**Background**
Our research group studies how elderly people walk with help. We need a walking-assist robot: a powered base with handholds that an elderly person holds while walking, and that moves with them. We will build it for our own trials in corridors and care homes. Users are frail and often lean on one hand.

**Goals**
- Move ahead, sideways and round on the spot, led by the user's hands alone. It must follow a push ahead of 40 N, at up to 0.4 m/s.
- Bear a lean of 300 N anywhere on the handholds, also on one side only.
- Stay on its wheels when the leaning user also pulls back with 80 N.
- Stand still at every stop and loss of power. A stop control must be within the user's reach. One attendant must be able to push the robot away when it is off.
- See obstacles over the half circle ahead.
- Address the user by touch screen, camera and voice.
- Run for 4 hours on a charge.

**Constraints**
- Indoor floors, edges up to 5 mm, ramps up to 4 degrees.
- Pass a doorway 800 mm clear. At most 700 mm deep, 1,350 mm high and 85 kg.
- Handholds between 800 and 1,050 mm above the floor, with room for the user's toes.
- No moving cables, and none in sight. Students must reach batteries, boards and drives without taking the frame apart.
- The screen is a 9.7 inch panel, 210 x 162 x 25 mm, with VESA 75 threads. Our chargers are 24 V.
- Five robots a year. Cost matters moderately: bought units are welcome, but expensive tooling can't be justified.

# The design

**What the user does to it**

The hard cases come from the hands. I take the robot at about 77 kg, or 754 N. A lean of 300 N at the end of one handle sits far back and far out, and a pull back comes on top of it. On a 4 degree ramp, robot and lean together pull downhill with (754 + 300) x sin 4° = 73 N. Getting 77 kg and the leaning 31 kg moving at 0.5 m/s² takes another 54 N, and I allow about 20 N for rolling. So the drives must give about 147 N ahead.

**Wheels that go sideways and don't tip**

Two driven wheels with castors can't start sideways. Omni wheels can, and three of them would do for steering. But with one wheel in front, the tipping edge passes only about 73 mm from the centre of mass, and a push on the rail of 754 x 0.073 / 0.97 = 57 N, square to that edge, would tip it. Four wheels put the side edges 217 mm out and the front edge 145 mm. I use four, at the corners of the frame.

Their axles lie 30 degrees from crosswise. At 45 degrees ahead and sideways would be equal, but people mostly walk ahead. With 110 mm wheels at 30 degrees, 1 N m on each wheel gives 4 x cos 30° / 0.055 = 63 N ahead, against 51 N at 45 degrees. The 147 N then takes 2.3 N m a wheel. At 0.4 m/s the wheels turn at 60 rpm.

**Feeling a push of 40 N**

A force sensor in the rail would read the hands directly, but it puts a delicate part in the path of the 300 N lean. The alternative is to read the push from motor currents and speeds, with the slope taken off by a tilt sensor. I choose that, and it then rules the drive. Motor friction reaches the wheel multiplied by the gearing, so a small, high-geared motor would hide the push.

I buy a coreless 24 V motor with a two-stage 32:1 planetary gearhead, and ask for no more than 0.2 N m to turn it back at its shaft. Four drives then cost 0.2 x 63 = 12.6 N, and with about 15 N of rolling, without the lean, the robot should start at some 28 N. The unit gives 4.6 N m lasting, 6 N m peak and 90 rpm, twice the torque I need on the ramp.

Each motor has a spring-applied brake on its rear shaft, which closes whenever its supply is cut. The front pair is set to 2.1 N m at the wheel, the rear pair to 5 N m. Together they hold 14.2 x cos 30° / 0.055 = 224 N ahead. The front setting is low on purpose. A hard push ahead unloads the rear wheels, and the front pair then slips at 4.2 x cos 30° / 0.055 = 66 N, plus some gear friction. About 110 N would tip it, so it rolls first.

The gearhead must not carry the lean. With 300 N on one handle's end and the near front wheel over a dip, the near rear wheel takes (754 x 247 + 300 x 514) / 494 = 689 N. When the outer roller row carries it, 53.5 mm outside the outer bearing, the 12 mm axle sees 689 x 53.5 / 170 = 217 MPa. That calls for 42CrMo4, turned from heat-treated bar and ground at the journals. Two 6201 bearings sit in a milled aluminium block, and the block's nose reaches in among the rollers to shorten the overhang. A 9 N m jaw coupling joins axle and gearhead. Four M6 screws from below hold each drive.

**A frame that opens**

A welded frame would need a jig, and would bury the electronics. Five aluminium plates on four columns of turned posts need only laser cutting, turning and simple hole work, which suits five robots a year. The base deck is 10 mm thick because the drives hang from it; the others are 8 mm. Posts are 20 mm bar, joined through the decks by M8 studs. The lower three decks are half-moons with a recess on the user's side.

The rail is 22 mm mild steel tube, bent and TIG welded. A straight bar gives one grip height. My rail has a loop at 970 mm and two handles at about 870 mm, for different arms and for standing closer. A second bent tube, the bow, ties its corners to two posts on the top deck. If one post took a whole 300 N from the handle's end, the lever is 267 mm, and 300 x 267 / 874 = 92 MPa in the 22 x 4 tube, against a yield of 235 MPa. The rail itself has a 3 mm wall and sees 58 MPa beside its weld to the bow.

**Covers for five robots a year**

Injection tools are out at this number, and printed covers of this size would be full of joints. I form the four large covers in ABS with a 7 mm wall, trim and paint them. Forming asks for taper, so the flanks draw in at 4 degrees from a seam at y = -65, and each half comes off straight ahead or straight back. A second seam at 375 mm frees the skirts. The covers carry no user load: folded steel brackets hold them. Three take M5 screws into rubber well nuts, which take up forming errors; the rear body is screwed from inside. Small pieces with bosses, such as the chest panel, neck cover and face, are printed in PA12.

The head stands on a 40 mm tube, leaning back 20 degrees so that a standing user sees the screen more squarely. The display's VESA threads take a 2 mm aluminium plate, which is screwed up behind the face.

**Power, leads and the stop**

Computer 30 W, display 8 W, scanner 6 W and open brakes 12 W leave 54 W of a 110 W budget for drives and losses. Four hours take 440 Wh. Two pairs of 12 V, 12 Ah lead-acid batteries hold 576 Wh and suit the 24 V chargers. One pair lies on the base deck, the other on the third deck behind the scanner. The chest button drops the supply of both drive relay and brakes, and letting it out starts nothing. A switch behind the hatch opens the brakes so that the robot can be pushed when off.

Leads rise through lined slots in the decks and inside the neck. None crosses a wheel joint. Chest, head and rear skirt each unplug at one connector.

**Building and opening it**

The four drives are built on the bench and screwed under the base deck. Boards and the lower batteries follow, then each deck arrives already fitted out and is bolted on. The top deck brings the rail. After that come the rear body, head, rear skirt, front body and front skirt. For service the skirts come off alone, which bares drives, boards and the lower batteries; the front body follows its skirt and bares the scanner and, behind it, the upper pair.

**Check against the brief**

- Directions: met by the wheels, as 1 N m on each also gives 4 x sin 30° / 0.055 = 36 N sideways, or about 22 N m of turning. Whether the hands alone lead it so is to be tested. Speed: met, 90 rpm gives 0.6 m/s.
- Following 40 N: to be tested. The 28 N is an estimate, and friction must be measured on each robot.
- Lean of 300 N: met for a single lean, at 92 MPa in a rail post and 217 MPa in an axle, against yields of 235 and about 750 MPa. Fatigue at the rail's welds and the turning axle's pressed bearing seats isn't shown and has to be worked out before release.
- Pull back of 80 N with the full lean: met. I estimate the centre of mass 225 mm ahead of the rear contacts and 367 mm up. With the wheels held, (754 x 0.225 - 300 x 0.121) / 0.97 = 137 N tips it on the level. Heading up 4 degrees, (754 x (0.225 x cos 4° - 0.367 x sin 4°) - 300 x (0.121 x cos 4° + 0.88 x sin 4°)) / 0.97 = 98 N does. The upper batteries and the handles' reach behind the wheels are the price of this layout: with the rear wheels 30 mm further forward, only about 68 N would tip it on the ramp. So they stand at y = -192, and the base deck's horns and the rear skirt's foot reach back with them, at the cost of some toe room, mostly at the flanks, and a little hold across a slope. It won't catch a falling adult.
- Standing on a ramp: met ahead, 224 N against 73 N. Across the slope I estimate 85 N against the same 73 N, to be tested.
- Stop control: missed for a tall user. It sits on the chest at 665 mm, well below the handholds, and a tall user may have to bend for it. A second button, in series with it, must go on the rail, within reach of either hand, with its lead inside the tubes. Its housing on the 22 mm tube has to be worked out, and so do the lead's holes at the rail's welds, which carry the lean. Pushing it when off: to be tested, at about 28 N. With flat batteries the switch still works down to 18 V. Below that, or with none fitted, the brakes stay shut, so a hand release or an outside feed must be added.
- Obstacles: met over 180 degrees, but only at 541 mm above the floor; missed below and above that, as the scanner misses low things and table tops. Distance sensors low round the front skirt must cover the same half circle, and others the height above the scanner; their number, height and power have to be worked out. Touch screen, camera and voice: met, all in the head and facing the user.
- Four hours: to be tested. Drained that fast, lead-acid gives about 85% of its 20-hour rating of 576 Wh, or 490 Wh against 440 Wh. That leaves a tenth for ageing, so a date for changing the batteries must be set.
- Edges of 5 mm: to be tested. I estimate 4.6 N m a wheel at 6 mm, within the 6 N m peak.
- Size: met. It is 735 mm wide, about 620 mm deep over the handles and 1,200 mm high. The doorway leaves 32 mm a side.
- Mass: met, 77.3 kg.
- Handholds: met, 856 to 981 mm over the tube.
- Toe room: to be tested. The skirt's recess is deepest over only about the middle 100 mm. Beside it the foot reaches back round the rear wheels, to within 28 mm of the handles' ends. If toes strike it there, the rear skirt and drives must be rearranged.
- Leads: met. Access: met for boards and drives; to be tested for the batteries, which have to come out between the decks, the lower pair through a gap of 137 mm. Display: met. Chargers: met in voltage; the group has yet to say whether theirs suit lead-acid batteries and stay under the socket's 5 A fuse. I fit each with a three-pin plug, whose third pin wakes the socket.
- Cost: not costed; the bought units and the covers' forms must be priced before release.

**A far stop and a blind front skirt**

The model that follows doesn't yet have the second button, the low and high sensors or a way to open the brakes when the batteries are below 18 V or out. All hold up its release: until they are in, no frail user may walk with it.

design.py (build123d, millimetres) builds the pieces and their assembly, and ends with product, the parts list, where each made piece names the folder of its shop programs. Its other words: bodies: what moves as one, the first standing still; joins: how the copies of a body hold; joints: a tree, each at 0 in the pose drawn; holds_by: the pair that keeps a setting, or hand, or load; rolls: how it runs on the floor; cables: drawn only; order: each copy with the way it comes from, and how far; show: about six seconds of the product at work; along: threaded on before the wire is fixed; carries: the load of its use; yearly: how many are made in a year; spec: the ratings, loads, sizes and flows of such a product; drives: what moves each axis; tools: tool points with their payload. Part 1 of 3:

FILE: design.py
"""Omnidirectional walking-assist robot. +y is its heading ("front"); the user walks on the -y side ("rear"), facing the screen."""
import functools
import math

from build123d import *


UP = (Align.CENTER, Align.CENTER, Align.MIN)
DOWN = (Align.CENTER, Align.CENTER, Align.MAX)
PITCH = {3: 0.5, 4: 0.7, 5: 0.8, 6: 1.0, 8: 1.25}
CORE = {3: 2.5, 4: 3.3, 5: 4.2, 6: 5.0, 8: 6.8}
CLEAR = {3: 3.4, 4: 4.5, 5: 5.5, 6: 6.6, 8: 9.0}
LEAD = 0.5  # lead-in chamfer
PRESS, SLIP, PRINT_PLAY = 0.03, 0.02, 0.3  # a pin's hole is reamed that much under or over; play in a printed hole
SIDES = (1, -1)

# ---------------------------------------------------------------- omni wheel, bought: two staggered rows of three rollers
WHEEL_R = 55
ROLLERS = 3
ROLLER_AT = 38  # roller's axis from the wheel's
ROLLER_L = 52
ROLLER_BORE = 5.15  # its bush is left out
PIN_D, PIN_HEAD = 5, 6.5  # riveted over at both ends
ROW = 17.5  # each row from the wheel's middle
CARRIER_T = 12
LUG_GAP, LUG_T, LUG_TIP, LUG_R = 53, 4.5, 43, 2.5  # the lugs stay 3 inside the wheel's circle; a loaded roller gives 1
WINDOW_MID, WINDOW_END, CARRIER_FILLET = 20, 24, 3
HUB_D, HUB_SPIGOT, HUB_BORE, HUB_PCD = 40, 19.97, 12, 31
CARRIER_BORE = 20
KEY_W, KEY_L, KEY_AT, KEY_SHAFT, KEY_HUB = 4, 20, 100, 2.5, 1.8  # DIN 6885 A

# ---------------------------------------------------------------- drive unit: z runs out along the axle from the gearhead's face
# The axles lie 60 and 120 degrees apart. Against tipping the wheels stand at the frame's corners, so that the front pair's axles
# cross ahead of the rear pair's and not in one point with them
AXLE_TURN, WHEEL_X, FRONT_Y, REAR_Y = 30, 232, 195, -192
WHEELS = ((AXLE_TURN, WHEEL_X, FRONT_Y), (180 - AXLE_TURN, -WHEEL_X, FRONT_Y), (180 + AXLE_TURN, -WHEEL_X, REAR_Y), (-AXLE_TURN, WHEEL_X, REAR_Y))
WHEEL_AT = 106
MOTOR_D, MOTOR_CAN_D, GEAR_L, MOTOR_L = 42, 40, 44, 71  # a two-stage gearhead on a coreless motor
BRAKE_D, BRAKE_L, ENCODER_D, ENCODER_L, MOTOR_PLUG = 38, 18, 30, 14, 4.5  # on the motor's rear shaft
MOTOR_BOSS, MOTOR_BOSS_H, MOTOR_PCD, MOTOR_TAP = 25, 2.5, 32, 8
SHAFT_D, SHAFT_FLAT, SHAFT_L, FLAT_L = 8, 7, 22, 16
FLAT_AT, AXLE_FLAT_L = SHAFT_FLAT - SHAFT_D / 2, 13  # the coupling's D bores drive on a flat of each shaft
COUPLING_D, COUPLING_L, COUPLING_AT, COUPLING_HUB, JAW_L, JAW_BORE = 25, 30, 10, 10, 9, 14
CLAMP_AT, CLAMP_SEAT, CLAMP_SLIT, KEY_HOLE = 8, 4, 1, 8  # its clamp screws, and the hole that reaches one
BLOCK_W, BLOCK_END, BLOCK_R = 56, 70, 6
FLANGE_W, FLANGE_T, FLANGE_ROOT = 98, 10, 8.5  # the block is screwed to the deck from below
NOSE_D, NOSE_END = 44, 77  # carries the outer bearing in among the rollers
PLATE_T, PLATE_SCREW, PLATE_BORE, PILOT_D, PILOT_H, SINK_D, SINK_H = 8, 22, 10, 25.1, 2.8, 8, 4.4
PLATE_DOWELS = ((PLATE_SCREW, 0), (-PLATE_SCREW, 0))
BEARING_D, BEARING_BORE, BEARING_W, INNER_D = 32, 12, 10, 18.4  # 6201
BEARING_AT, BEARING_SEAT, JOURNAL, END_FLOAT = (44, 65), 32.015, 12.01, 0.2  # the outer rings slide into H7, the inner ones are pressed on m5
LIP_D = 28
CLIP_GROOVE, CLIP_SLOT, CLIP_T, CLIP_B, CLIP_LUG, CLIP_GAP, CLIP_HOLE = 33.7, 1.3, 1.2, 3.2, 5.4, 6.6, 2.5  # DIN 472
SPACER_D, SPACER_BORE, HUB_SPACER_L = 16, 12.1, 7
AXLE_START, AXLE_STUB_END, COLLAR_D, AXLE_SEAT, AXLE_TAP = 28, 42, 16, 11.97, 13
CLIP_AT = BEARING_AT[0] - END_FLOAT  # the groove's wall toward the bearings
HUB_START = BEARING_AT[1] + BEARING_W + HUB_SPACER_L
HUB_END = WHEEL_AT + ROW + CARRIER_T / 2
AXLE_END = HUB_END - 0.5
END_WASHER_T = 2  # DIN 7349: it bridges the hub's bore; its screw is tightened to 4 N m
BLOCK_MID = (PLATE_T + BLOCK_END) / 2
BLOCK_SCREWS = [(s * 42, BLOCK_MID + z) for s in SIDES for z in (-19, 19)]  # x and z on the block's top
BLOCK_DOWELS = ((18, BLOCK_MID), (-18, BLOCK_MID))
DECK_DOWEL = 5.1  # their holes in the deck have the play that lets any drive go in any place
PLATE_TAP, DOWEL_DEEP = 14, 8

# ---------------------------------------------------------------- frame: five decks on four columns of posts
DECK_T = (10, 8, 8, 8, 8)
POST_D, POST_SHORT, POST_TAP, TOMMY_D, TOMMY_AT = 20, 137, 20, 5, 40
POST_LONG = 181
BASE_UNDER = 125
DECK_TOP = [BASE_UNDER + sum(DECK_T[:k + 1]) + sum((POST_SHORT, POST_SHORT, POST_LONG, POST_LONG)[:k]) for k in range(5)]
DECK_UNDER = [top - t for top, t in zip(DECK_TOP, DECK_T)]
BLOCK_TOP = BASE_UNDER - WHEEL_R
FRONT_POST, REAR_POST = (156, 90), (230, -60)
SINK_M8 = 18.5  # the lowest posts' screws lie flush under the base deck
DECK_W, DECK_NOSE, DECK_HORN, HORN_R = 300, 275, -175, 30  # the half-moon
RECESS_W, RECESS_Y = 160, -90  # room for the user's feet
BASE_HORN, BASE_RECESS_W = -225, 120  # the base deck's horns carry the rear drives
SHELF_W, SHELF_NOSE, SHELF_BACK = 258, 175, -110  # fourth deck
TOP_CORNERS = ((250, -105), (250, -40), (172, 108))
SLOT_L, SLOT_W, SLOT_Y, SHELF_SLOT_Y = 96, 26, -62, -20  # cable ways
BASE_SLOT_L, BASE_SLOT_X = 56, 52  # the base deck has two
LINER_WALL, LINER_PLAY, LINER_LIP, LINER_BARB, BARB_L = 1.5, 0.2, 2, 0.8, 20  # their grommets
RIB_H, TIE_SLOT, TIE_STEP = 10, (6, 3), 12

# ---------------------------------------------------------------- covers
WALL = 7
PART_Y = -65  # seam between the front and the rear covers
RUN_OUT = 9  # the form goes on past the seam and is trimmed there
DRAFT = 4
HEM_Z, WAIST_Z = 30, 375  # the skirts come off on their own, for the batteries, boards and drives
# Guide rows of the skin: height, half width; on the user's side the depth of the lobes, how far their outer corners tuck in, the place and depth
# of the creases and the depth of the belly; then the depth and fullness of the front, and the foot, which clears the wheels by 16
BODY_ROWS = [
    (0, 331, 225, 18, 72, 115, 48, 386, 4.6),
    (55, 337, 226, 18, 72, 120, 52, 388, 4.6),
    (112, 348, 222, 17, 72, 135, 56, 388, 4.0),
    (146, 358, 201, 12, 76, 145, 86, 387, 3.5),
    (166, 363, 185, 8, 88, 151, 159, 386, 3.2),
    (206, 369, 176, 3, 126, 155, 196, 384, 2.8),
    (284, 367, 171, 0, 158, 146, 190, 379, 2.5),
    (375, 354, 165, 0, 164, 138, 164, 373, 2.4),
    (468, 329, 139, 0, 163, 119, 142, 365, 2.4),
    (570, 314, 117, 0, 162, 104, 124, 348, 2.4),
    (680, 312, 105, 0, 162, 95, 109, 300, 2.6),
    (775, 309, 98, 0, 162, 90, 100, 245, 2.8),
    (834, 296, 83, 0, 160, 78, 86, 209, 2.8),
    (860, 260, 45, 0, 154, 43, 47, 115, 2.7),
    (864, 210, 4, 0, 140, 4, 4, 4, 2.6)]
SEAM, FINE_SEAM, BOND = 1.5, 0.8, 0.2  # gap between the formed covers and their neighbours; gap round the hatch and the face; glue line
# Tongues behind the seams keep neighbouring covers flush: length, width, thickness, and the step and fall of the free half
TONGUE_L, TONGUE_W, TONGUE_T, TONGUE_STEP, TONGUE_FALL = 44, 16, 4, 0.8, 5
SIDE_TONGUES, WAIST_TONGUES = (160, 320, 500, 720), ((-1, 80), (1, 150))  # heights on the side seams; side and x on the waist
CHEST_LAPS, LAP_W, LAP_H, LAP_T = ((60, 549), (139, 700)), 40, 30, 5  # x and z where the chest panel is bonded behind the body's edge
SHIELD = ((0, 527), (60, 549), (124, 638), (156, 800))  # half of the chest panel's edge, x and z: tangent arcs from its tip
SCOOP_D, POST_NOTCH = 38, 26  # where the rail posts pass the chest panel and the neck cover
BUTTON_Z = 665
LAMP_Z, LAMP_ARC, LAMP_STEP, LAMP_D = 631, 55, 12, 5  # five lamps on an arc under the button
HATCH_W, HATCH_H, HATCH_Z, HATCH_R = 100, 80, 278, 7
FINGER_W, FINGER_H = 22, 13  # a fingertip hooks behind the hatch here
SCAN_SLOT_L, SCAN_SLOT_H, SCAN_Z = 460, 44, 541
BAFFLE_BACK, BAFFLE_WALL = ((54, 198), (255, 150)), 5  # closes the slot on each side of the scanner, behind its sweep
CROWN_W, CROWN_DEEP, CROWN_R, NECK_HOLE = 314, 155, 60, 42  # the cover round the neck
CROWN_BOSS, CROWN_SCREWS = 16, ((70, 20), (-70, 20))
SINK_M5 = 12  # countersink for ISO 10642

# ---------------------------------------------------------------- cover fixings
BRACKET_W, BRACKET_T, BRACKET_BEND, BRACKET_FOOT, BRACKET_H, BRACKET_EYE = 36, 3, 3, 90, 57, 45
BRACKET_SCREWS, BRACKET_SLOT, EYE_D = (60, 80), 9.5, 9.5  # a screw floats 2 mm in the eye, or leans 1 mm in its rubber well nut
BRACKET_LEAN = 9  # where the cover slopes the leg is bent that much further, so that the nut's flange and the screw's head lie flat
BUFFER_D, BUFFER_T, BUFFER_SQUEEZE, WELL_D, WELL_L, WELL_THREAD = 16, 5, 0.5, 9.7, 16, 7  # the well nut's flange, body and brass thread
# screwed from outside: cover, its side, x, the deck that carries the bracket, standing on it (1) or hanging under it (-1), the bracket's lean
# The skirts are held at their flanks and beside each wheel: it takes some 600 N to press a hem onto a roller.
COVER_SCREWS = [(cover, side, s * x, deck, way, lean) for cover, side, xs, deck, way, lean in (
    ("Rear skirt", -1, (252,), 1, -1, 0), ("Rear skirt", -1, (0, 336), 0, -1, BRACKET_LEAN),
    ("Front skirt", 1, (100, 361), 1, -1, 0), ("Front skirt", 1, (100,), 0, -1, 0), ("Front skirt", 1, (325, 337), 0, -1, BRACKET_LEAN),
    ("Front body", 1, (100,), 2, 1, BRACKET_LEAN), ("Front body", 1, (293,), 3, 1, 0)) for x in xs for s in (SIDES if x else (1,))]
# screwed from inside into an M5 insert in a pad: the piece that has it, x, y of its flat face, deck, way
PADS = [("Right body pad", 200, -158, 2, 1), ("Left body pad", -200, -158, 2, 1), ("Chest panel", 50, -130, 4, -1), ("Chest panel", -50, -130, 4, -1)]
PAD_W, INSERT_L, WASHER_D, WASHER_T = 36, 8, 15, 1.2
BOX_W, BOX_H, BOX_BACK, BOX_WALL, BOX_POCKET = 124, 104, -205, 2, (66, 80)  # service box behind the hatch
MAGNET_D, MAGNET_T, MAGNET_X = 8, 3, 41
SWITCH_AT, FREEWHEEL_AT, SWITCH_CUT, JACK_AT = (-16, 18), (16, 18), (19.2, 12.9), (0, -12)

# ---------------------------------------------------------------- charging socket, GX16
JACK_RING = 3  # pins on the circle
JACK_MID = 0  # pins in the middle, 0 or 1
JACK_PC = 7.6  # pins' circle
JACK_PIND = 2  # pin diameter
JACK_THREAD = 16  # thread, pitch 1 mm
JACK_FRONT = 11.5  # from the panel's back to the front end
JACK_FLANGE = 19  # flange diameter
JACK_FT = 2.5  # flange thickness
JACK_REAR = 16  # diameter behind the flange
JACK_BACK = 7.5  # from the panel's back to the insert's end
JACK_CUP = 4.5  # length of the solder cups
JACK_L = 23.5  # length overall
JACK_INSIDE = 13.2  # bore for the plug
JACK_NUT = 18  # nut across flats
JACK_NUTT = 2  # nut thickness

# ---------------------------------------------------------------- handrail
RAIL_D, RAIL_WALL, BOW_WALL = 22, 3, 4  # the bow and the posts take the handles' moment at their welds
STOPPER_D, STOPPER_L = 16.6, 12  # black, flush in each handle's bore, so that no finger goes in
LOOP_Y, LOOP_Z, LOOP_TILT = -140, 933, 24  # the loop's plane rises toward the user
HANDLE_END = (267, -304, 867)
HANDLE_KNEE, HANDLE_KNEE_R = (252, -241, 877), 60
RAIL_CORNER, RAIL_CORNER_R = (223, -165), 33
RAIL_APEX, RAIL_APEX_R = -254, 370
BOW_LANDS, BOW_APEX, BOW_R = 0.8, (0, 220, 789), 184  # how far round the rail's corner it starts; its own corner and radius
COPE_D, COPE_SHORT = 22.5, 4
RAIL_POST_X = 144
FOOT_W, FOOT_T, FOOT_R, FOOT_SCREWS, FOOT_VENT = 70, 8, 8, 50, 10

# ---------------------------------------------------------------- head: its z points out of the face
HEAD_AT, HEAD_LEAN = (0, 13, 1064), 20
HEAD_R, HEAD_EDGE, HEAD_WALL = 150, 14, 3
HEAD_BAND, HEAD_DEEP = 52, 131
FACE_W, CHIN_R, CHEEK_R, CAP_DEEP = 250, 135, 45, 40
SCREEN_W, SCREEN_H, SCREEN_Y = 199, 150, 11  # the window, 1.2 outside the panel's live area
GASKET_W, GASKET_T, GLASS_GAP = 5, 1.5, 1  # foam between the face and the glass
DISPLAY_W, DISPLAY_H, DISPLAY_T, VESA = 210, 162, 25, 75  # VESA 75
CAMERA_Y, CAMERA_HOLE, CAMERA_SCREWS, CAMERA_BACK = 128, 9, 26, 9
SMILE_W, SMILE_TIP, SMILE_TOP, SMILE_LOW = 90, -100, -109, -116
SPEAKER_Y, SPEAKER_D, SPEAKER_T, CLOTH_L, CLOTH_W, CLOTH_T = -108, 40, 5.5, 104, 42, 1
HEAD_SCREWS = [(s * x, y) for x, y in ((55, 112), (72, -92)) for s in SIDES]
HEAD_BOSS, SCREEN_PLATE_T = 14, 2
EAR_D, EAR_Z, EAR_SEAT, EAR_TIP, EAR_EDGE, EAR_FLOOR, EAR_SCREWS = 66, -46, 135, 181, 7, 4, 36
NECK_Y, NECK_D, NECK_WALL, NECK_TOP, NECK_PLAY = 50, 40, 5, 985, 0.6
NECK_SCREWS, NECK_SEAT, NECK_GUIDE = (948, 972), 7, 41  # the top deck backs it up under a push
SOCKET_D, SOCKET_T, SOCKET_BOSS, SOCKET_H, SOCKET_BORE, SOCKET_WAY, SOCKET_PCD, SOCKET_SCREW = 84, 8, 56, 36, 40.3, 32, 70, 24

# ---------------------------------------------------------------- electrics
BATTERY = (151, 98, 95)  # 12 V 12 Ah
TAB_X, TAB_Y, TAB_H = 62, 30, 6
TRAY_T, TRAY_L, TRAY_RIM, STRAP_W, STRAP_FOOT, STRAP_SCREW = 2, 180, 24, 40, 126, 115
CUSHION_L, CUSHION_T, CUSHION_GAP, CUSHION_AT = 30, 5, 3.5, 78  # foam, squeezed by 30%
BATTERY_PLAY = 0.8
PACKS = ((0, 165, 0, -90), (0, 73, 2, -90))  # x, y, deck and turn of the two pairs; they stand well ahead, against the user's lean
# bought units on ears: x, y, deck, turn; case length, width, height; the ears' screws
UNITS = {"Computer": ((0, 130, 1, 0), (230, 170, 65), 246, (-60, 60)),
         "Converter": ((180, 5, 1, 90), (100, 70, 32), 114, (0,)),
         "Tilt sensor": ((-180, 0, 2, 90), (58, 58, 22), 72, (0,))}
FUSE, FUSE_SCREWS, FUSE_TAB, FUSES = (44, 18, 24), 58, 16, ((180, 55, 0, 0), (170, -20, 2, 90))  # one for each pair
# The chest's and the head's leads end in a keyed round plug each; the chest's socket stands on the fourth deck, the head's hangs under it
LOOM, LOOM_SCREWS, LOOM_THREAD, LOOM_NOSE, LOOM_PLUG = (30, 36, 28), 44, 20, 8, (25, 36)
LOOMS = ((150, -55, 90, 1), (-115, NECK_Y, -90, -1))  # x, y, turn, way
EAR_T = 2
PLUG_Z, PLUG_IN = 4, 6  # a board's plugs over its upper face, and how deep they go in
SCANNER, SCANNER_Y, SCANNER_HEAD, SCANNER_SCREWS = (102, 105, 92), 206, (94, 152), (70, 60)  # its hood stands 5 clear of the cover
BOARD_T, BOARD_EDGE, STANDOFFS = 2, 5, (15, 40)
SERVO, SERVO_AT = (100, 130), (-165, -58)
SENSE, SENSE_AT = (70, 100), (150, -20)
SERVO_PLUGS = {"encoder a": -46, "encoder b": -25, "serial": -8, "motors": 12, "power": 40.5}  # along the edge that faces the robot's middle
SENSE_PLUGS = {"out": -23, "serial": 2, "in": 25}
SENSE_CHANNELS = {"a": 10, "b": -10}  # poles 1 and 2, and 5 and 6, from the middle of the "out" plug
POWER, POWER_AT, POWER_Z, UPRIGHT_PLUG = (130, 120), (-200, 15), DECK_TOP[1] + STANDOFFS[0], 12
POWER_PLUGS = {"pair 1": (-45, -52), "pair 2": (-29, -52), "servo 1": (12, -52), "servo 2": (41.5, -52),
               "service": (-43, -8), "loads": (50, -10), "stop": (56, 8), "serial": (56, 30)}  # upright, each in a row along x
BOARD_Z = (DECK_TOP[0] + STANDOFFS[0], DECK_TOP[0] + sum(STANDOFFS) + BOARD_T)
BUTTON_BARREL, BUTTON_BEZEL, BUTTON_D, BUTTON_DEEP, BUTTON_TRAVEL = 19, 23, 14.5, 30, 2.5


# ================================================================ the skin of the body
def blend(rows, t):
    """The smooth curve that the rows guide, from the first (t = 0) to the last (t = 1)."""
    last = len(rows) - 1
    k = min(int(t * last), last - 1)
    s = t * last - k
    ends = [[2 * a - b for a, b in zip(rows[i], rows[j])] for i, j in ((0, 1), (-1, -2))]
    near = [ends[0], *rows, ends[1]][k:k + 4]
    weights = ((1 - s) ** 3, 3 * s ** 3 - 6 * s * s + 4, -3 * s ** 3 + 3 * s * s + 3 * s + 1, s ** 3)
    return [sum(w * v for w, v in zip(weights, column)) / 6 for column in zip(*near)]


@functools.cache
def plan(side, v):
    """Height and guide points (x, depth) of one level section of the front (side 1) or the rear (side -1)."""
    z, half, lobe, tuck, crease_x, crease, belly, nose, full = blend(BODY_ROWS, v)
    lean, wide = math.tan(math.radians(DRAFT)), half - crease_x
    if side < 0:
        guides = [(half, 0), (half - 0.3 * lean * lobe - 0.3 * tuck, 0.3 * lobe), (half - 0.04 * wide - 0.6 * lean * lobe - tuck, 0.62 * lobe),
                  (half - 0.2 * wide - tuck, 0.94 * lobe), (half - 0.48 * wide, 1.02 * lobe), (crease_x + 0.24 * wide, 0.8 * lobe + 0.2 * crease),
                  (crease_x + 14, 0.25 * lobe + 0.75 * crease), (crease_x, crease), (crease_x - 14, 0.75 * crease + 0.25 * belly),
                  (0.68 * crease_x, 0.2 * crease + 0.8 * belly), (0.34 * crease_x, belly), (0, belly)]
    else:
        parts = [(math.sin(k * math.pi / 14) ** (2 / full) + math.sin(k * math.pi / 14)) / 2 for k in range(7)]
        guides = [((half - lean * nose * p) * (1 - p ** full) ** (1 / full), nose * p) for p in parts] + [(0, nose)]
    return z, guides + [(-x, depth) for x, depth in guides[-2::-1]]


def skin_point(side, u, v):
    z, guides = plan(side, min(max(v, 0), 1))
    x, depth = blend(guides, min(max(u, 0), 1))
    return Vector(x, PART_Y + side * (depth - RUN_OUT), z)


def skin_normal(side, u, v, step=1e-4):
    along = skin_point(side, u + step, v) - skin_point(side, u - step, v)
    rising = skin_point(side, u, v + step) - skin_point(side, u, v - step)
    return along.cross(rising).normalized() * side


def where(rising, value):
    """The t between 0 and 1 at which a rising function has that value."""
    low, high = 0, 1
    for _ in range(30):
        low, high = ((low + high) / 2, high) if rising((low + high) / 2) < value else (low, (low + high) / 2)
    return low


def touching(side, z, rising, value):
    """The plane that touches the skin at that height, where a rising measure of its points has that value; its z points out."""
    v = where(lambda t: plan(side, t)[0], z)
    u = where(lambda t: rising(skin_point(side, t, v)), value)
    normal = skin_normal(side, u, v)
    return Plane(skin_point(side, u, v), x_dir=Vector(0, 0, 1).cross(normal), z_dir=normal)


def on_skin(side, x, z):
    return touching(side, z, lambda p: -p.X, -x)


@functools.cache
def skin(side, depth):
    """The front or rear half of the body as one solid, lying that deep under the outside."""
    across, levels, sections = (28 if side > 0 else 66), 70, []
    for j in range(levels + 1):
        spots = [(side, i / across, j / levels) for i in range(across + 1)]
        points = [skin_point(*s) - (skin_normal(*s) if j < levels else Vector(0, 0, 1)) * depth for s in spots]
        points = [Vector(p.X, p.Y if 0 < i < across else PART_Y - side * RUN_OUT, p.Z if j else 0) for i, p in enumerate(points)]
        sections.append(Wire([Edge.make_spline(points, parameters=list(range(across + 1))), Edge.make_line(points[-1], points[0])]))
    return Solid.make_loft(sections)


def band(side, low, high, half_width=450, bosses=()):
    """The cover's wall between two heights, from the seam outward."""
    room = Solid.make_box(2 * half_width, 500, high - low, Plane((-half_width, PART_Y + side * (SEAM / 2 + 250) - 250, low)))
    return (skin(side, 0) & room) - (skin(side, WALL) - bosses if bosses else skin(side, WALL))


def shield(grow=0.0):
    """The chest panel's outline in x and z."""
    with BuildSketch(mode=Mode.PRIVATE) as sketch:
        with BuildLine():
            tangent = Vector(1, 0)
            for start, end in zip(SHIELD, SHIELD[1:]):
                tangent = TangentArc(start, end, tangent=tangent) % 1
            top = Line(SHIELD[-1], Vector(SHIELD[-1]) + tangent * 100) @ 1
            Line(top, (0, top.Y))
            mirror(about=Plane.YZ)
        make_face()
        if grow:
            offset(amount=grow)
    return sketch.sketch


def on_leg(lean, out, up):
    """A point of a cover bracket's leg: that far outside its middle, and as high as that on an upright leg."""
    middle = BRACKET_T / 2
    return Vector(0, middle, middle) + Vector(0, -out, up - middle).rotate(Axis.X, -lean)


def screw_head(lean):
    """Where the cover's outside lies, seen from its bracket."""
    return on_leg(lean, BRACKET_T / 2 + BUFFER_T - BUFFER_SQUEEZE + WALL, BRACKET_EYE)


def screw_seat(side, x, deck, way, lean):
    """Where a cover screw's countersink lies; its z points out, square to the bracket's leg."""
    touch = on_skin(side, x, (DECK_TOP if way > 0 else DECK_UNDER)[deck] + way * screw_head(lean).Z)
    level = Vector(touch.z_dir.X, touch.z_dir.Y).normalized()
    return Plane(touch.origin, x_dir=touch.x_dir, z_dir=level + Vector(0, 0, way * math.tan(math.radians(lean))))


def screw_seats(cover):
    return [screw_seat(*fixing[1:]) for fixing in COVER_SCREWS if fixing[0] == cover]


def countersinks(cover, wall):
    """What a cover's M5 countersunk screws take out of its wall."""
    hole, mouth = CLEAR[5] / 2, SINK_M5 / 2
    room = turned([(0, -2 * WALL), (hole, -2 * WALL), (hole, hole - mouth), (mouth + 2, 2), (0, 2)])
    around = Solid.make_cylinder(SINK_M5, 6 * WALL, Plane.XY.offset(-3 * WALL))
    return [wall & seat * around & seat * room for seat in screw_seats(cover)]


def button_seat():
    return on_skin(-1, 0, BUTTON_Z)


def lamp_seats():
    turns = [math.radians(k * LAMP_STEP) for k in range(-2, 3)]
    return [on_skin(-1, LAMP_ARC * math.sin(t), LAMP_Z + LAMP_ARC * (1 - math.cos(t))) for t in turns]


def magnet_seats():
    return [on_skin(-1, s * MAGNET_X, HATCH_Z).offset(-WALL) for s in SIDES]


# ================================================================ covers
def make_rear_body():
    with BuildPart() as body:
        add(band(-1, WAIST_Z + SEAM / 2, 900))
        with BuildSketch(Plane.XZ):
            add(shield(SEAM))
        extrude(amount=300, mode=Mode.SUBTRACT)
    return body.part


def lap_blocks(grow):
    """Blocks astride the chest panel's edge, from behind the wall out through the skin."""
    with BuildPart(mode=Mode.PRIVATE) as blocks:
        with BuildSketch(*[on_skin(-1, s * x, z).offset(-WALL - LAP_T - grow) for x, z in CHEST_LAPS for s in SIDES]):
            RectangleRounded(LAP_W + 2 * grow, LAP_H + 2 * grow, 5 + grow)
        extrude(amount=3 * WALL)
    return blocks.part


def make_chest_panel():
    with BuildPart() as panel:
        add(band(-1, SHIELD[0][1] - 10, 900, 180, pad_blocks("Chest panel") + lap_blocks(-1)))
        with BuildSketch(Plane.XZ):
            add(shield())
        extrude(amount=300, mode=Mode.INTERSECT)
        add(lap_blocks(0) & skin(-1, WALL + BOND))
        with Locations(*[(s * RAIL_POST_X, PART_Y, DECK_TOP[4]) for s in SIDES]):
            Cylinder(SCOOP_D / 2, 100, align=UP, mode=Mode.SUBTRACT)
        with Locations(button_seat()):
            Cylinder((BUTTON_BARREL + PRINT_PLAY) / 2, 4 * WALL, mode=Mode.SUBTRACT)
        with Locations(*lamp_seats()):
            Cylinder((LAMP_D + PRINT_PLAY) / 2, 4 * WALL, mode=Mode.SUBTRACT)
    return panel.part


def crown(grow=0.0):
    """The neck cover's outline in plan; it runs on past the seam."""
    with BuildSketch(mode=Mode.PRIVATE) as sketch:
        with Locations((0, PART_Y - CROWN_R)):
            Rectangle(CROWN_W + 2 * grow, CROWN_DEEP + CROWN_R + grow, align=(Align.CENTER, Align.MIN))
        fillet(sketch.vertices().group_by(Axis.Y)[-1], CROWN_R + grow)
    return sketch.sketch


def make_front_body():
    with BuildPart() as body:
        add(band(1, WAIST_Z + SEAM / 2, 900))
        add(countersinks("Front body", body.part), mode=Mode.SUBTRACT)
        with BuildSketch(Plane.XZ):
            with Locations((0, SCAN_Z)):
                SlotOverall(SCAN_SLOT_L, SCAN_SLOT_H)  # the scanner looks through here, over 180 degrees
        extrude(amount=-300, mode=Mode.SUBTRACT)
        with BuildSketch(Plane.XY.offset(DECK_TOP[4])):
            add(crown(SEAM))
        extrude(amount=100, mode=Mode.SUBTRACT)
    return body.part


def make_neck_cover():
    with BuildPart(mode=Mode.PRIVATE) as bosses:
        with Locations(*[(x, y, DECK_TOP[4]) for x, y in CROWN_SCREWS]):
            Cylinder(CROWN_BOSS / 2, 100, align=UP)
            Cylinder(3, INSERT_L + 2, align=UP, mode=Mode.SUBTRACT)  # M5 inserts
    with BuildPart() as cover:
        add(band(1, DECK_UNDER[4], 900, CROWN_W / 2 + 10, bosses.part))
        with BuildSketch():
            add(crown())
            with Locations((0, NECK_Y)):
                Circle(NECK_HOLE / 2, mode=Mode.SUBTRACT)
            with Locations(*[(s * (RAIL_POST_X + POST_NOTCH / 2), PART_Y) for s in SIDES]):
                SlotCenterToCenter(POST_NOTCH, POST_NOTCH, mode=Mode.SUBTRACT)
        extrude(amount=900, mode=Mode.INTERSECT)
    return cover.part


def make_rear_skirt():
    with BuildPart() as skirt:
        add(band(-1, HEM_Z, WAIST_Z - SEAM / 2))
        with BuildSketch(Plane.XZ):
            with Locations((0, HATCH_Z)):
                RectangleRounded(HATCH_W, HATCH_H, HATCH_R)
        extrude(amount=300, mode=Mode.SUBTRACT)
        add(countersinks("Rear skirt", skirt.part), mode=Mode.SUBTRACT)
    return skirt.part


def make_front_skirt():
    with BuildPart() as skirt:
        add(band(1, HEM_Z, WAIST_Z - SEAM / 2))
        add(countersinks("Front skirt", skirt.part), mode=Mode.SUBTRACT)
    return skirt.part


def make_seam_tongue():
    half = TONGUE_L / 2
    with BuildPart() as tongue:
        with BuildSketch(Plane.XZ):
            Polygon((-half / 2, 0), (half / 2, 0), (half / 2, -TONGUE_STEP), (1.5 * half, -TONGUE_STEP - TONGUE_FALL),
                    (1.5 * half, -TONGUE_FALL - TONGUE_T), (half / 2, -TONGUE_T), (-half / 2, -TONGUE_T), align=None)
        extrude(amount=TONGUE_W / 2, both=True)
    return tongue.part


@functools.cache
def tongues():
    """Each tongue's cover and place: the middle of its bonded half, with x across the seam."""
    back, seats = TONGUE_L / 4 + SEAM / 2, []
    for z in SIDE_TONGUES:
        right = touching(-1, z, lambda p: -p.Y if p.X > 0 else 1000, back - PART_Y)
        seats += [("Rear skirt" if z < WAIST_Z else "Rear body", Plane(flip(right.origin), x_dir=flip(right.x_dir), z_dir=flip(right.z_dir))) for flip in (Vector, mirrored)]
    for side, x in WAIST_TONGUES:
        seats += [("Rear body" if side < 0 else "Front body", Plane(seat.origin, x_dir=-seat.y_dir, z_dir=seat.z_dir))
                  for s in SIDES for seat in [on_skin(side, s * x, WAIST_Z + back)]]
    return [(cover, seat.offset(-WALL - BOND)) for cover, seat in seats]


def scanner_baffle(s):
    """A pocket behind one half of the scanner's slot."""
    (x0, y0), (x1, y1), pocket = *BAFFLE_BACK, SCAN_SLOT_H / 2 + 1
    with BuildPart() as baffle:
        with BuildSketch(Plane.XY.offset(SCAN_Z)):
            Polygon(*[(s * x0, y0), (s * x1, y1), (s * x1, 300), (s * x0, 300)][::s], align=None)
        extrude(amount=pocket + BAFFLE_WALL, both=True)
        with BuildSketch(Plane.XY.offset(SCAN_Z)):
            Polygon(*[(s * x0, y0 + BAFFLE_WALL), (s * x1, y1 + BAFFLE_WALL), (s * x1, 300), (s * x0, 300)][::s], align=None)
        extrude(amount=pocket, both=True, mode=Mode.SUBTRACT)
        add(skin(1, WALL), mode=Mode.INTERSECT)
    return baffle.part


def make_right_scanner_baffle():
    return scanner_baffle(1)


def make_left_scanner_baffle():
    return scanner_baffle(-1)


def make_hatch():
    with BuildPart() as hatch:
        add(band(-1, HATCH_Z - HATCH_H, HATCH_Z + HATCH_H, HATCH_W))
        with BuildSketch(Plane.XZ):
            with Locations((0, HATCH_Z)):
                RectangleRounded(HATCH_W - 2 * FINE_SEAM, HATCH_H - 2 * FINE_SEAM, HATCH_R - FINE_SEAM)
            with Locations((0, HATCH_Z - HATCH_H / 2)):
                RectangleRounded(FINGER_W, 2 * FINGER_H, HATCH_R, mode=Mode.SUBTRACT)
        extrude(amount=300, mode=Mode.INTERSECT)
        with Locations(*magnet_seats()):
            Cylinder((MAGNET_D + PRINT_PLAY) / 2, 2 * MAGNET_T, mode=Mode.SUBTRACT)
    return hatch.part


def switch_panel():
    """The outer face of the service box's back wall."""
    return Plane((0, BOX_BACK - BOX_WALL, HATCH_Z), x_dir=(1, 0, 0), z_dir=(0, -1, 0))


def make_service_box():
    with BuildPart() as box:
        with BuildSketch(switch_panel().offset(-BOX_WALL)):
            RectangleRounded(BOX_POCKET[0] + 6, BOX_POCKET[1] + 6, 8)
        extrude(amount=20)
        with BuildSketch(switch_panel().offset(8)):
            RectangleRounded(BOX_W, BOX_H, 10)  # bonding flange
        extrude(amount=80)
        add(skin(-1, WALL), mode=Mode.INTERSECT)
        with BuildSketch(switch_panel()):
            RectangleRounded(*BOX_POCKET, 5)
        extrude(amount=80, mode=Mode.SUBTRACT)
        with BuildSketch(switch_panel()):
            with Locations(SWITCH_AT, FREEWHEEL_AT):
                Rectangle(*SWITCH_CUT)
            with Locations(JACK_AT):
                Circle((JACK_THREAD + PRINT_PLAY) / 2)
        extrude(amount=-BOX_WALL, mode=Mode.SUBTRACT)
        with Locations(*magnet_seats()):
            Cylinder((MAGNET_D + PRINT_PLAY) / 2, 2 * MAGNET_T, mode=Mode.SUBTRACT)
    return box.part


def pad_seats(piece=None):
    """The mouths of a piece's inserts, or of all; their z points into the robot."""
    return [Plane((x, y, (DECK_TOP if way > 0 else DECK_UNDER)[deck] + way * BRACKET_EYE), x_dir=(1, 0, 0), z_dir=(0, 1, 0))
            for name, x, y, deck, way in PADS if piece in (None, name)]


def pad_blocks(piece):
    """Blocks behind a piece's inserts, running out through the skin."""
    with BuildPart(mode=Mode.PRIVATE) as blocks:
        with BuildSketch(*pad_seats(piece)):
            RectangleRounded(PAD_W, PAD_W, 6)
        extrude(amount=-80)
        with Locations(*pad_seats(piece)):
            Cylinder(3, INSERT_L + 2, align=DOWN, mode=Mode.SUBTRACT)
    return blocks.part


def make_right_body_pad():
    with BuildPart() as pad:
        add(pad_blocks("Right body pad"))
        add(skin(-1, WALL), mode=Mode.INTERSECT)
    return pad.part


def make_left_body_pad():
    with BuildPart() as pad:
        add(pad_blocks("Left body pad"))
        add(skin(-1, WALL), mode=Mode.INTERSECT)
    return pad.part


def folded(points, t, radius, width):
    """A strip of that width along x, whose middle line in y and z runs through the points, with its bends."""
    with BuildPart(mode=Mode.PRIVATE) as strip:
        with BuildSketch(Plane.YZ):
            with BuildLine():
                FilletPolyline(*points, radius=radius + t / 2)
            trace(line_width=t)
        extrude(amount=width / 2, both=True)
    return strip.part


def make_cover_bracket(lean=0):
    middle, tip = BRACKET_T / 2, on_leg(lean, 0, BRACKET_H)
    with BuildPart() as bracket:
        add(folded([(BRACKET_FOOT, middle), (middle, middle), (tip.Y, tip.Z)], BRACKET_T, BRACKET_BEND, BRACKET_W))
        with BuildSketch():
            with Locations(*[(0, y) for y in BRACKET_SCREWS]):
                SlotOverall(BRACKET_SLOT, CLEAR[5], rotation=90)
        extrude(amount=BRACKET_T, mode=Mode.SUBTRACT)
        with Locations(Pos(on_leg(lean, 0, BRACKET_EYE)) * Rot(90 - lean, 0, 0)):
            Cylinder(EYE_D / 2, 2 * BRACKET_T, mode=Mode.SUBTRACT)
    return bracket.part


def make_leaning_bracket():
    return make_cover_bracket(BRACKET_LEAN)


@functools.cache
def brackets():
    """Each bracket's deck, place and lean: its y points away from the cover, its z away from the deck."""
    eyes = [(seat.origin, -Vector(seat.z_dir.X, seat.z_dir.Y).normalized(), screw_head(lean), deck, way, lean)
            for _, side, x, deck, way, lean in COVER_SCREWS for seat in [screw_seat(side, x, deck, way, lean)]]
    eyes += [(seat.origin, seat.z_dir, Vector(0, 0, BRACKET_EYE), *pad[3:], 0) for pad, seat in zip(PADS, pad_seats())]
    return [(deck, Plane(at - inward * spot.Y - (0, 0, way * spot.Z), x_dir=inward.cross(Vector(0, 0, way)), z_dir=(0, 0, way)), lean) for at, inward, spot, deck, way, lean in eyes]


# ================================================================ wheel and drive
def tapped(d, depth):
    """The room of a blind tapped hole, from z = 0 downward: the thread, and the drilling three pitches deeper."""
    deep, point = depth + 3 * PITCH[d], CORE[d] / 2 / math.tan(math.radians(59))
    edge = [(0, 0), (d / 2, 0), (d / 2, -depth), (CORE[d] / 2, -depth), (CORE[d] / 2, -deep), (0, -deep - point)]
    return Solid.revolve(Face(Wire.make_polygon([(r, 0, z) for r, z in edge])), 360, Axis.Z)


def turned(edge):
    """A solid of revolution about z through the corners (r, z)."""
    with BuildPart(mode=Mode.PRIVATE) as part:
        with BuildSketch(Plane.XZ):
            Polygon(*edge, align=None)
        revolve(axis=Axis.Z)
    return part.part


def drives():
    """Each drive unit's own frame: z out along the axle, y up."""
    ways = [(Vector(math.cos(math.radians(a)), math.sin(math.radians(a))), Vector(x, y, WHEEL_R)) for a, x, y in WHEELS]
    return [Plane(middle - out * WHEEL_AT, x_dir=Vector(0, 0, 1).cross(out), z_dir=out) for out, middle in ways]


ROLLER_END_R = math.sqrt(WHEEL_R ** 2 - (ROLLER_L / 2) ** 2) - ROLLER_AT


def make_roller():
    with BuildPart() as roller:
        with BuildSketch(Plane.XZ):
            with BuildLine():
                ThreePointArc((ROLLER_END_R, -ROLLER_L / 2), (WHEEL_R - ROLLER_AT, 0), (ROLLER_END_R, ROLLER_L / 2))  # lies on the wheel's circle
                Polyline((ROLLER_END_R, ROLLER_L / 2), (ROLLER_BORE / 2, ROLLER_L / 2), (ROLLER_BORE / 2, -ROLLER_L / 2), (ROLLER_END_R, -ROLLER_L / 2))
            make_face()
        revolve(axis=Axis.Z)
    return roller.part


def make_roller_pin():
    end, shank, head = LUG_GAP / 2 + LUG_T, PIN_D / 2, PIN_HEAD / 2
    return turned([(0, -end), (head, -end), (shank, head - shank - end), (shank, end - head + shank), (head, end), (0, end)])


def roller_places():
    """The three rollers of a carrier, each with its z along its pin."""
    return [Rot(0, 0, 360 / ROLLERS * k) * Pos(ROLLER_AT, 0, 0) * Rot(-90, 0, 0) for k in range(ROLLERS)]


def carrier_outline():
    inner, outer = LUG_GAP / 2, LUG_GAP / 2 + LUG_T
    fork = outer / math.tan(math.pi / ROLLERS)
    with BuildSketch(mode=Mode.PRIVATE) as sketch:
        with BuildLine():
            for k in range(ROLLERS):
                at = lambda x, y: Vector(x, y).rotate(Axis.Z, 360 / ROLLERS * k)
                ThreePointArc(at(WINDOW_END, -inner), at(WINDOW_MID, 0), at(WINDOW_END, inner))
                for s in SIDES:
                    Polyline(at(WINDOW_END, s * inner), at(LUG_TIP, s * inner), at(LUG_TIP, s * outer), at(fork, s * outer))
        make_face()
        fillet([v for v in sketch.vertices() if math.hypot(v.X, v.Y) < LUG_TIP], CARRIER_FILLET)
        for corner, radius in ((outer, LUG_R), (inner, 1)):
            fillet([v for v in sketch.vertices() if abs(math.hypot(v.X, v.Y) - math.hypot(LUG_TIP, corner)) < 0.01], radius)
    return sketch.sketch


def make_roller_carrier():
    pin = make_roller_pin()
    with BuildPart() as carrier:
        with BuildSketch():
            add(carrier_outline())
            Circle(CARRIER_BORE / 2, mode=Mode.SUBTRACT)
            with PolarLocations(HUB_PCD / 2, ROLLERS, 180 / ROLLERS):
                Circle(CLEAR[4] / 2, mode=Mode.SUBTRACT)
        extrude(amount=CARRIER_T / 2, both=True)
        with Locations(*roller_places()):
            add(pin, mode=Mode.SUBTRACT)
    return carrier.part


def hub_edge():
    spigot, flange, inner, outer = HUB_SPIGOT / 2, HUB_D / 2, WHEEL_AT - ROW + CARRIER_T / 2, WHEEL_AT + ROW - CARRIER_T / 2
    return [(spigot - LEAD, HUB_START), (spigot, HUB_START + LEAD), (spigot, inner), (flange - LEAD, inner), (flange, inner + LEAD),
            (flange, outer - LEAD), (flange - LEAD, outer), (spigot, outer), (spigot, HUB_END - LEAD), (spigot - LEAD, HUB_END)]


def make_wheel_hub():
    with BuildPart() as hub:
        add(turned([(HUB_BORE / 2 + LEAD, HUB_START), *hub_edge(), (HUB_BORE / 2, HUB_END), (HUB_BORE / 2, HUB_START + LEAD)]))
        with BuildSketch():
            Rectangle(HUB_BORE / 2 + KEY_HUB, KEY_W, align=(Align.MIN, Align.CENTER))
            with PolarLocations(HUB_PCD / 2, 2 * ROLLERS, 90 / ROLLERS):
                Circle(2)  # M4, three from each side
        extrude(amount=HUB_END, mode=Mode.SUBTRACT)
    return hub.part


def axle_edge():
    """From the stub for the coupling, over both journals and the collar between them, to the wheel's seat."""
    stub, collar, journal, seat = SHAFT_D / 2, COLLAR_D / 2, JOURNAL / 2, AXLE_SEAT / 2
    inner, outer, past = BEARING_AT[0] + BEARING_W, BEARING_AT[1], BEARING_AT[1] + BEARING_W + 1
    return [(stub - LEAD, AXLE_START), (stub, AXLE_START + LEAD), (stub, AXLE_STUB_END), (journal - LEAD, AXLE_STUB_END), (journal, AXLE_STUB_END + LEAD), (journal, inner),
            (collar, inner), (collar, outer), (journal, outer), (journal, past), (seat, past + 1), (seat, AXLE_END - LEAD), (seat - LEAD, AXLE_END)]


def make_axle():
    with BuildPart() as axle:
        add(turned([(0, AXLE_START), *axle_edge(), (0, AXLE_END)]))
        with Locations((0, 0, AXLE_END)):
            add(tapped(5, AXLE_TAP), mode=Mode.SUBTRACT)
        with BuildSketch(Plane.YZ.offset(BEARING_BORE / 2 - KEY_SHAFT)):
            with Locations((0, KEY_AT)):
                SlotOverall(KEY_L, KEY_W, rotation=90)
        extrude(amount=KEY_W, mode=Mode.SUBTRACT)
        with Locations((0, -FLAT_AT, AXLE_START)):
            Box(SHAFT_D, SHAFT_D, AXLE_FLAT_L, align=(Align.CENTER, Align.MAX, Align.MIN), mode=Mode.SUBTRACT)
    return axle.part


def make_hub_spacer():
    with BuildPart() as spacer:
        Cylinder(SPACER_D / 2, HUB_SPACER_L, align=UP)
        Hole(SPACER_BORE / 2)
    return spacer.part


def block_outline():
    under = BLOCK_TOP - FLANGE_T
    half = [(BLOCK_W / 2, -BLOCK_W / 2), (BLOCK_W / 2, under), (FLANGE_W / 2, under), (FLANGE_W / 2, BLOCK_TOP)]
    with BuildSketch(mode=Mode.PRIVATE) as sketch:
        Polygon(*half, *[(-x, y) for x, y in half[::-1]], align=None)
        fillet(sketch.vertices().group_by(Axis.Y)[1].sort_by(Axis.X)[1:3], FLANGE_ROOT)
        fillet(sketch.vertices().group_by(Axis.Y)[0], BLOCK_R)
    return sketch.sketch


def coupling_hubs():
    """The gearhead's hub and the axle's, in a drive's frame; both clamp screws face the floor."""
    return [Pos(0, 0, COUPLING_AT), Pos(0, 0, COUPLING_AT + COUPLING_L) * Rot(0, 180, 0)]


def clamp_seat():
    """Where a hub's clamp screw bears; its z points to the screw's head."""
    return Pos(CLAMP_AT, -CLAMP_SEAT, COUPLING_HUB / 2) * Rot(90, 0, 0)


def key_hole_at():
    return (coupling_hubs()[1] * clamp_seat()).position


def block_top(x, z):
    return Plane((x, BLOCK_TOP, z), z_dir=(0, 1, 0))

def make_bearing_block():
    bore, groove, seat = BEARING_SEAT / 2, CLIP_GROOVE / 2, BEARING_AT[1] + BEARING_W
    with BuildPart() as block:
        with BuildSketch(Plane.XY.offset(PLATE_T)):
            add(block_outline())
        extrude(amount=BLOCK_END - PLATE_T)
        with Locations((0, 0, BLOCK_END)):
            Cylinder(NOSE_D / 2, NOSE_END - BLOCK_END, align=UP)
        add(turned([(0, PLATE_T), (bore + LEAD, PLATE_T), (bore, PLATE_T + LEAD), (bore, CLIP_AT - CLIP_SLOT), (groove, CLIP_AT - CLIP_SLOT),
                    (groove, CLIP_AT), (bore, CLIP_AT), (bore, seat), (LIP_D / 2, seat), (LIP_D / 2, NOSE_END), (0, NOSE_END)]), mode=Mode.SUBTRACT)
        with Locations(Pos(0, 0, PLATE_T) * Rot(180, 0, 0)):
            with GridLocations(2 * PLATE_SCREW, 2 * PLATE_SCREW, 2, 2):
                add(tapped(5, PLATE_TAP), mode=Mode.SUBTRACT)
            with Locations(*PLATE_DOWELS):
                Cylinder((4 - PRESS) / 2, DOWEL_DEEP + 1, align=DOWN, mode=Mode.SUBTRACT)
        with Locations(*[block_top(*p) for p in BLOCK_SCREWS]):
            Cylinder(CLEAR[6] / 2, FLANGE_T, align=DOWN, mode=Mode.SUBTRACT)
        with Locations(*[block_top(*p) for p in BLOCK_DOWELS]):
            Cylinder((5 - PRESS) / 2, DOWEL_DEEP + 1, align=DOWN, mode=Mode.SUBTRACT)
        with Locations(Plane.XZ * Pos(key_hole_at().X, key_hole_at().Z)):
            Cylinder(KEY_HOLE / 2, BLOCK_W, align=UP, mode=Mode.SUBTRACT)  # the coupling is clamped on the axle from below
    return block.part


def make_motor_plate():
    with BuildPart() as plate:
        with BuildSketch():
            RectangleRounded(BLOCK_W, BLOCK_W, BLOCK_R)
            Circle(PLATE_BORE / 2, mode=Mode.SUBTRACT)
            with GridLocations(2 * PLATE_SCREW, 2 * PLATE_SCREW, 2, 2):
                Circle(CLEAR[5] / 2, mode=Mode.SUBTRACT)
            with Locations(*PLATE_DOWELS):
                Circle((4 + SLIP) / 2, mode=Mode.SUBTRACT)
        extrude(amount=PLATE_T)
        Cylinder(PILOT_D / 2, PILOT_H, align=UP, mode=Mode.SUBTRACT)  # takes the gearhead's 25 mm centring boss
        with Locations((0, 0, PLATE_T)):
            with PolarLocations(MOTOR_PCD / 2, 4, 45):
                CounterBoreHole(CLEAR[4] / 2, SINK_D / 2, SINK_H)
    return plate.part


# ================================================================ frame
def stand(x, y, deck, turn=0):
    return Pos(x, y, DECK_TOP[deck]) * Rot(0, 0, turn)


def spots(places):
    return [(round(p.position.X, 3), round(p.position.Y, 3)) for p in places]


def on_blocks(points):
    """Points of each bearing block's top, on the base deck's upper face."""
    return [Pos(d.from_local_coords((x, BLOCK_TOP + DECK_T[0], z))) for d in drives() for x, z in points]


def columns():
    return [(s * x, y) for x, y in (FRONT_POST, REAR_POST) for s in SIDES]


def loom_places():
    """The chest's and the head's socket; the plug comes from its +y."""
    return [Pos(x, y, (DECK_TOP if way > 0 else DECK_UNDER)[3]) * Rot(0, 0, turn) * Rot(0, 90 - 90 * way, 0) for x, y, turn, way in LOOMS]


def unit_screws():
    """Deck and place of each M4 screw that holds a bought unit by its ears."""
    units = [(at[2], stand(*at), pitch, ys) for at, _, pitch, ys in UNITS.values()] + [(at[2], stand(*at), FUSE_SCREWS, (0,)) for at in FUSES]
    units += [(3, place, LOOM_SCREWS, (0,)) for place in loom_places()]
    return [(deck, place * Pos(s * pitch / 2, y, EAR_T)) for deck, place, pitch, ys in units for s in SIDES for y in ys]


def strap_screws():
    return [(at[2], stand(*at) * Pos(0, s * STRAP_SCREW, 2 * TRAY_T)) for at in PACKS for s in SIDES]


def bracket_screws():
    return [(deck, place.location * Pos(0, y, BRACKET_T)) for deck, place, _ in brackets() for y in BRACKET_SCREWS]


def board_holes(size):
    return [(sx * (size[0] / 2 - BOARD_EDGE), sy * (size[1] / 2 - BOARD_EDGE)) for sx in SIDES for sy in SIDES]


def standoff_spots():
    return [(at[0] + x, at[1] + y) for size, at in ((SERVO, SERVO_AT), (SENSE, SENSE_AT)) for x, y in board_holes(size)]


def power_spots():
    return [(POWER_AT[0] + x, POWER_AT[1] + y) for x, y in board_holes(POWER)]


def scanner_spots():
    return [(sx * SCANNER_SCREWS[0] / 2, SCANNER_Y + sy * SCANNER_SCREWS[1] / 2) for sx in SIDES for sy in SIDES]


def foot_spots():
    return [(s * RAIL_POST_X + sx * FOOT_SCREWS / 2, rail_post_top()[0].Y + sy * FOOT_SCREWS / 2) for s in SIDES for sx in SIDES for sy in SIDES]


def socket_screws():
    return [stand(0, NECK_Y, 3, 45 + 90 * k) * Pos(SOCKET_PCD / 2, 0, SOCKET_T) for k in range(4)]


def deck_holes(k):
    """A deck's small holes, as (x, y, diameter, "drill", "sink", "tap" or "ream")."""
    groups = [(columns(), CLEAR[8], "drill" if k else "sink"), (spots(p for deck, p in unit_screws() if deck == k), 4, "tap"),
              (spots(p for deck, p in strap_screws() + bracket_screws() if deck == k), 5, "tap")]
    groups += {0: [(spots(on_blocks(BLOCK_SCREWS)), 6, "tap"), (spots(on_blocks(BLOCK_DOWELS)), DECK_DOWEL, "ream"), (standoff_spots(), 3, "tap")],
               1: [(power_spots(), 3, "tap")],
               2: [(scanner_spots(), CLEAR[5], "drill")],
               3: [(spots(socket_screws()), 5, "tap")], 4: [(foot_spots(), CLEAR[6], "drill"), (CROWN_SCREWS, CLEAR[5], "drill")]}.get(k, [])
    return [(x, y, d, kind) for points, d, kind in groups for x, y in points]


def slot_y(k):
    return SLOT_Y if k < 3 else SHELF_SLOT_Y


def deck_blank(k):
    """A deck as it leaves the laser: its outline and its cable way."""
    half, nose, back = (DECK_W, DECK_NOSE, DECK_HORN if k else BASE_HORN) if k < 3 else (SHELF_W, SHELF_NOSE, SHELF_BACK)
    with BuildSketch(mode=Mode.PRIVATE) as sketch:
        if k == 4:
            Polygon(*TOP_CORNERS, *[(-x, y) for x, y in TOP_CORNERS[::-1]], align=None)
            fillet(sketch.vertices(), 15)
        else:
            with Locations((0, nose - half)):
                Circle(half)
            with Locations((0, back)):
                Rectangle(3 * half, 2 * half, align=(Align.CENTER, Align.MAX), mode=Mode.SUBTRACT)
            if k < 3:
                depth = RECESS_Y - back
                radius = ((RECESS_W if k else BASE_RECESS_W) ** 2 + depth ** 2) / (2 * depth)
                with Locations((0, RECESS_Y - radius)):
                    Circle(radius, mode=Mode.SUBTRACT)
            fillet([v for v in sketch.vertices() if abs(v.Y - back) < 0.01], HORN_R)
            with Locations(*[(x, slot_y(k)) for x in ((0,) if k else (BASE_SLOT_X, -BASE_SLOT_X))]):
                SlotOverall(SLOT_L if k else BASE_SLOT_L, SLOT_W, mode=Mode.SUBTRACT)
        if k > 2:
            with Locations((0, NECK_Y)):
                Circle((SOCKET_WAY if k == 3 else NECK_GUIDE) / 2, mode=Mode.SUBTRACT)
    return sketch.sketch


def deck(k):
    with BuildPart() as plate:
        with BuildSketch():
            add(deck_blank(k))
            for x, y, d, _ in deck_holes(k):
                with Locations((x, y)):
                    Circle(d / 2, mode=Mode.SUBTRACT)
        extrude(amount=DECK_T[k])
        if k == 0:
            with Locations(*columns()):
                Cone(SINK_M8 / 2, CLEAR[8] / 2, (SINK_M8 - CLEAR[8]) / 2, align=UP, mode=Mode.SUBTRACT)
    return plate.part


def make_base_deck():
    return deck(0)


def make_computer_deck():
    return deck(1)


def make_scanner_deck():
    return deck(2)


def make_upper_deck():
    return deck(3)


def make_top_deck():
    return deck(4)


def grommet(t, length):
    """Lines a cable way of that length in a deck that thick; z = 0 is the deck's upper face. The leads are tied to its rib; the ties are left out"""
    outside, below = SLOT_W / 2 - LINER_PLAY, -t - LINER_PLAY
    inside, foot = outside - LINER_WALL, below - 3 * LINER_BARB
    with BuildPart() as liner:
        with BuildSketch():
            SlotCenterToCenter(length - SLOT_W, SLOT_W + 2 * LINER_LIP)
        extrude(amount=LINER_WALL)
        with BuildSketch():
            SlotCenterToCenter(length - SLOT_W, 2 * outside)
        extrude(amount=foot)
        with BuildSketch():
            SlotCenterToCenter(length - SLOT_W, 2 * inside)
        extrude(amount=-foot, both=True, mode=Mode.SUBTRACT)
        with BuildSketch(Plane.YZ):
            Polygon((outside, below), (outside, foot), (outside + LINER_BARB, below), align=None)  # barbs on the long walls
            mirror(about=Plane.YZ)
        extrude(amount=BARB_L / 2, both=True)
        with BuildSketch(Plane.XZ.offset(inside)) as rib:
            Rectangle(length - SLOT_W - 4, RIB_H, align=(Align.CENTER, Align.MIN))
            fillet(rib.vertices().group_by(Axis.Y)[-1], 3)
            with Locations((0, RIB_H / 2)):
                with GridLocations(TIE_STEP, 0, (length - SLOT_W - 4) // TIE_STEP, 1):
                    Rectangle(*TIE_SLOT, mode=Mode.SUBTRACT)
        extrude(amount=LINER_LIP)
    return liner.part


def make_base_grommet():
    return grommet(DECK_T[0], BASE_SLOT_L)


def make_deck_grommet():
    return grommet(DECK_T[1], SLOT_L)


def post(length):
    with BuildPart() as bar:
        Cylinder(POST_D / 2, length, align=UP)
        chamfer(bar.edges().filter_by(GeomType.CIRCLE), LEAD)
        with Locations((0, 0, length), Rot(180, 0, 0)):
            add(tapped(8, POST_TAP), mode=Mode.SUBTRACT)
        with Locations(Plane.XZ * Pos(0, TOMMY_AT)):
            Cylinder(TOMMY_D / 2, 2 * POST_D, mode=Mode.SUBTRACT)  # for a tommy bar
    return bar.part


def make_short_post():
    return post(POST_SHORT)


def make_long_post():
    return post(POST_LONG)


TRAY_HALF = BATTERY[0] / 2 + BATTERY_PLAY + TRAY_T / 2  # middle of the tray's rims and of the strap's legs and back
STRAP_HALF = BATTERY[1] + BATTERY_PLAY + TRAY_T / 2
STRAP_H = TRAY_T / 2 + BATTERY[2] + CUSHION_GAP


def make_battery_tray():
    with BuildPart() as tray:
        with Locations(Rot(0, 0, 90)):
            add(folded([(-TRAY_HALF, TRAY_RIM), (-TRAY_HALF, TRAY_T / 2), (TRAY_HALF, TRAY_T / 2), (TRAY_HALF, TRAY_RIM)], TRAY_T, TRAY_T, TRAY_L))
        Box(STRAP_W, 2 * STRAP_FOOT, TRAY_T, align=UP)
        with GridLocations(0, 2 * STRAP_SCREW, 1, 2):
            Hole(CLEAR[5] / 2)
    return tray.part


def make_battery_strap():
    half = [(STRAP_FOOT, TRAY_T / 2), (STRAP_HALF, TRAY_T / 2), (STRAP_HALF, STRAP_H)]
    with BuildPart() as strap:
        add(folded(half + [(-y, z) for y, z in half[::-1]], TRAY_T, TRAY_T, STRAP_W))
        with GridLocations(0, 2 * STRAP_SCREW, 1, 2):
            Hole(CLEAR[5] / 2)
    return strap.part


def make_battery_cushion():
    with BuildPart() as cushion:
        with BuildSketch():
            RectangleRounded(STRAP_W, CUSHION_L, 3)
        extrude(amount=CUSHION_T)
    return cushion.part


def board_outline(size):
    with BuildSketch(mode=Mode.PRIVATE) as sketch:
        RectangleRounded(*size, 3)
    return sketch.sketch


def board(size):
    with BuildPart() as plate:
        with BuildSketch():
            add(board_outline(size))
            with Locations(*board_holes(size)):
                Circle(1.6, mode=Mode.SUBTRACT)
        extrude(amount=BOARD_T)
    return plate.part


def make_servo_board():
    return board(SERVO)


def make_current_board():
    return board(SENSE)


def make_power_board():
    return board(POWER)


# ================================================================ handrail
def in_loop(x, y):
    return Vector(x, y, LOOP_Z + (LOOP_Y - y) * math.tan(math.radians(LOOP_TILT)))


def mirrored(point):
    return Vector(-point.X, point.Y, point.Z)


def rail_nodes():
    """Corners of the rail's centre line, and the radius at each."""
    half, radii = [Vector(HANDLE_END), Vector(HANDLE_KNEE), in_loop(*RAIL_CORNER)], [HANDLE_KNEE_R, RAIL_CORNER_R]
    return half + [in_loop(0, RAIL_APEX)] + [mirrored(p) for p in half[::-1]], radii + [RAIL_APEX_R] + radii[::-1]


def bow_landing():
    """Where the bow's centre line meets the rail's right corner, and the rail's direction there."""
    corner = bent_line(*rail_nodes())[3]
    return corner @ BOW_LANDS, corner % BOW_LANDS


def bow_nodes():
    landing, apex = bow_landing()[0], Vector(BOW_APEX)
    end = landing + (apex - landing).normalized() * COPE_SHORT
    return [end, apex, mirrored(end)], (BOW_R,)
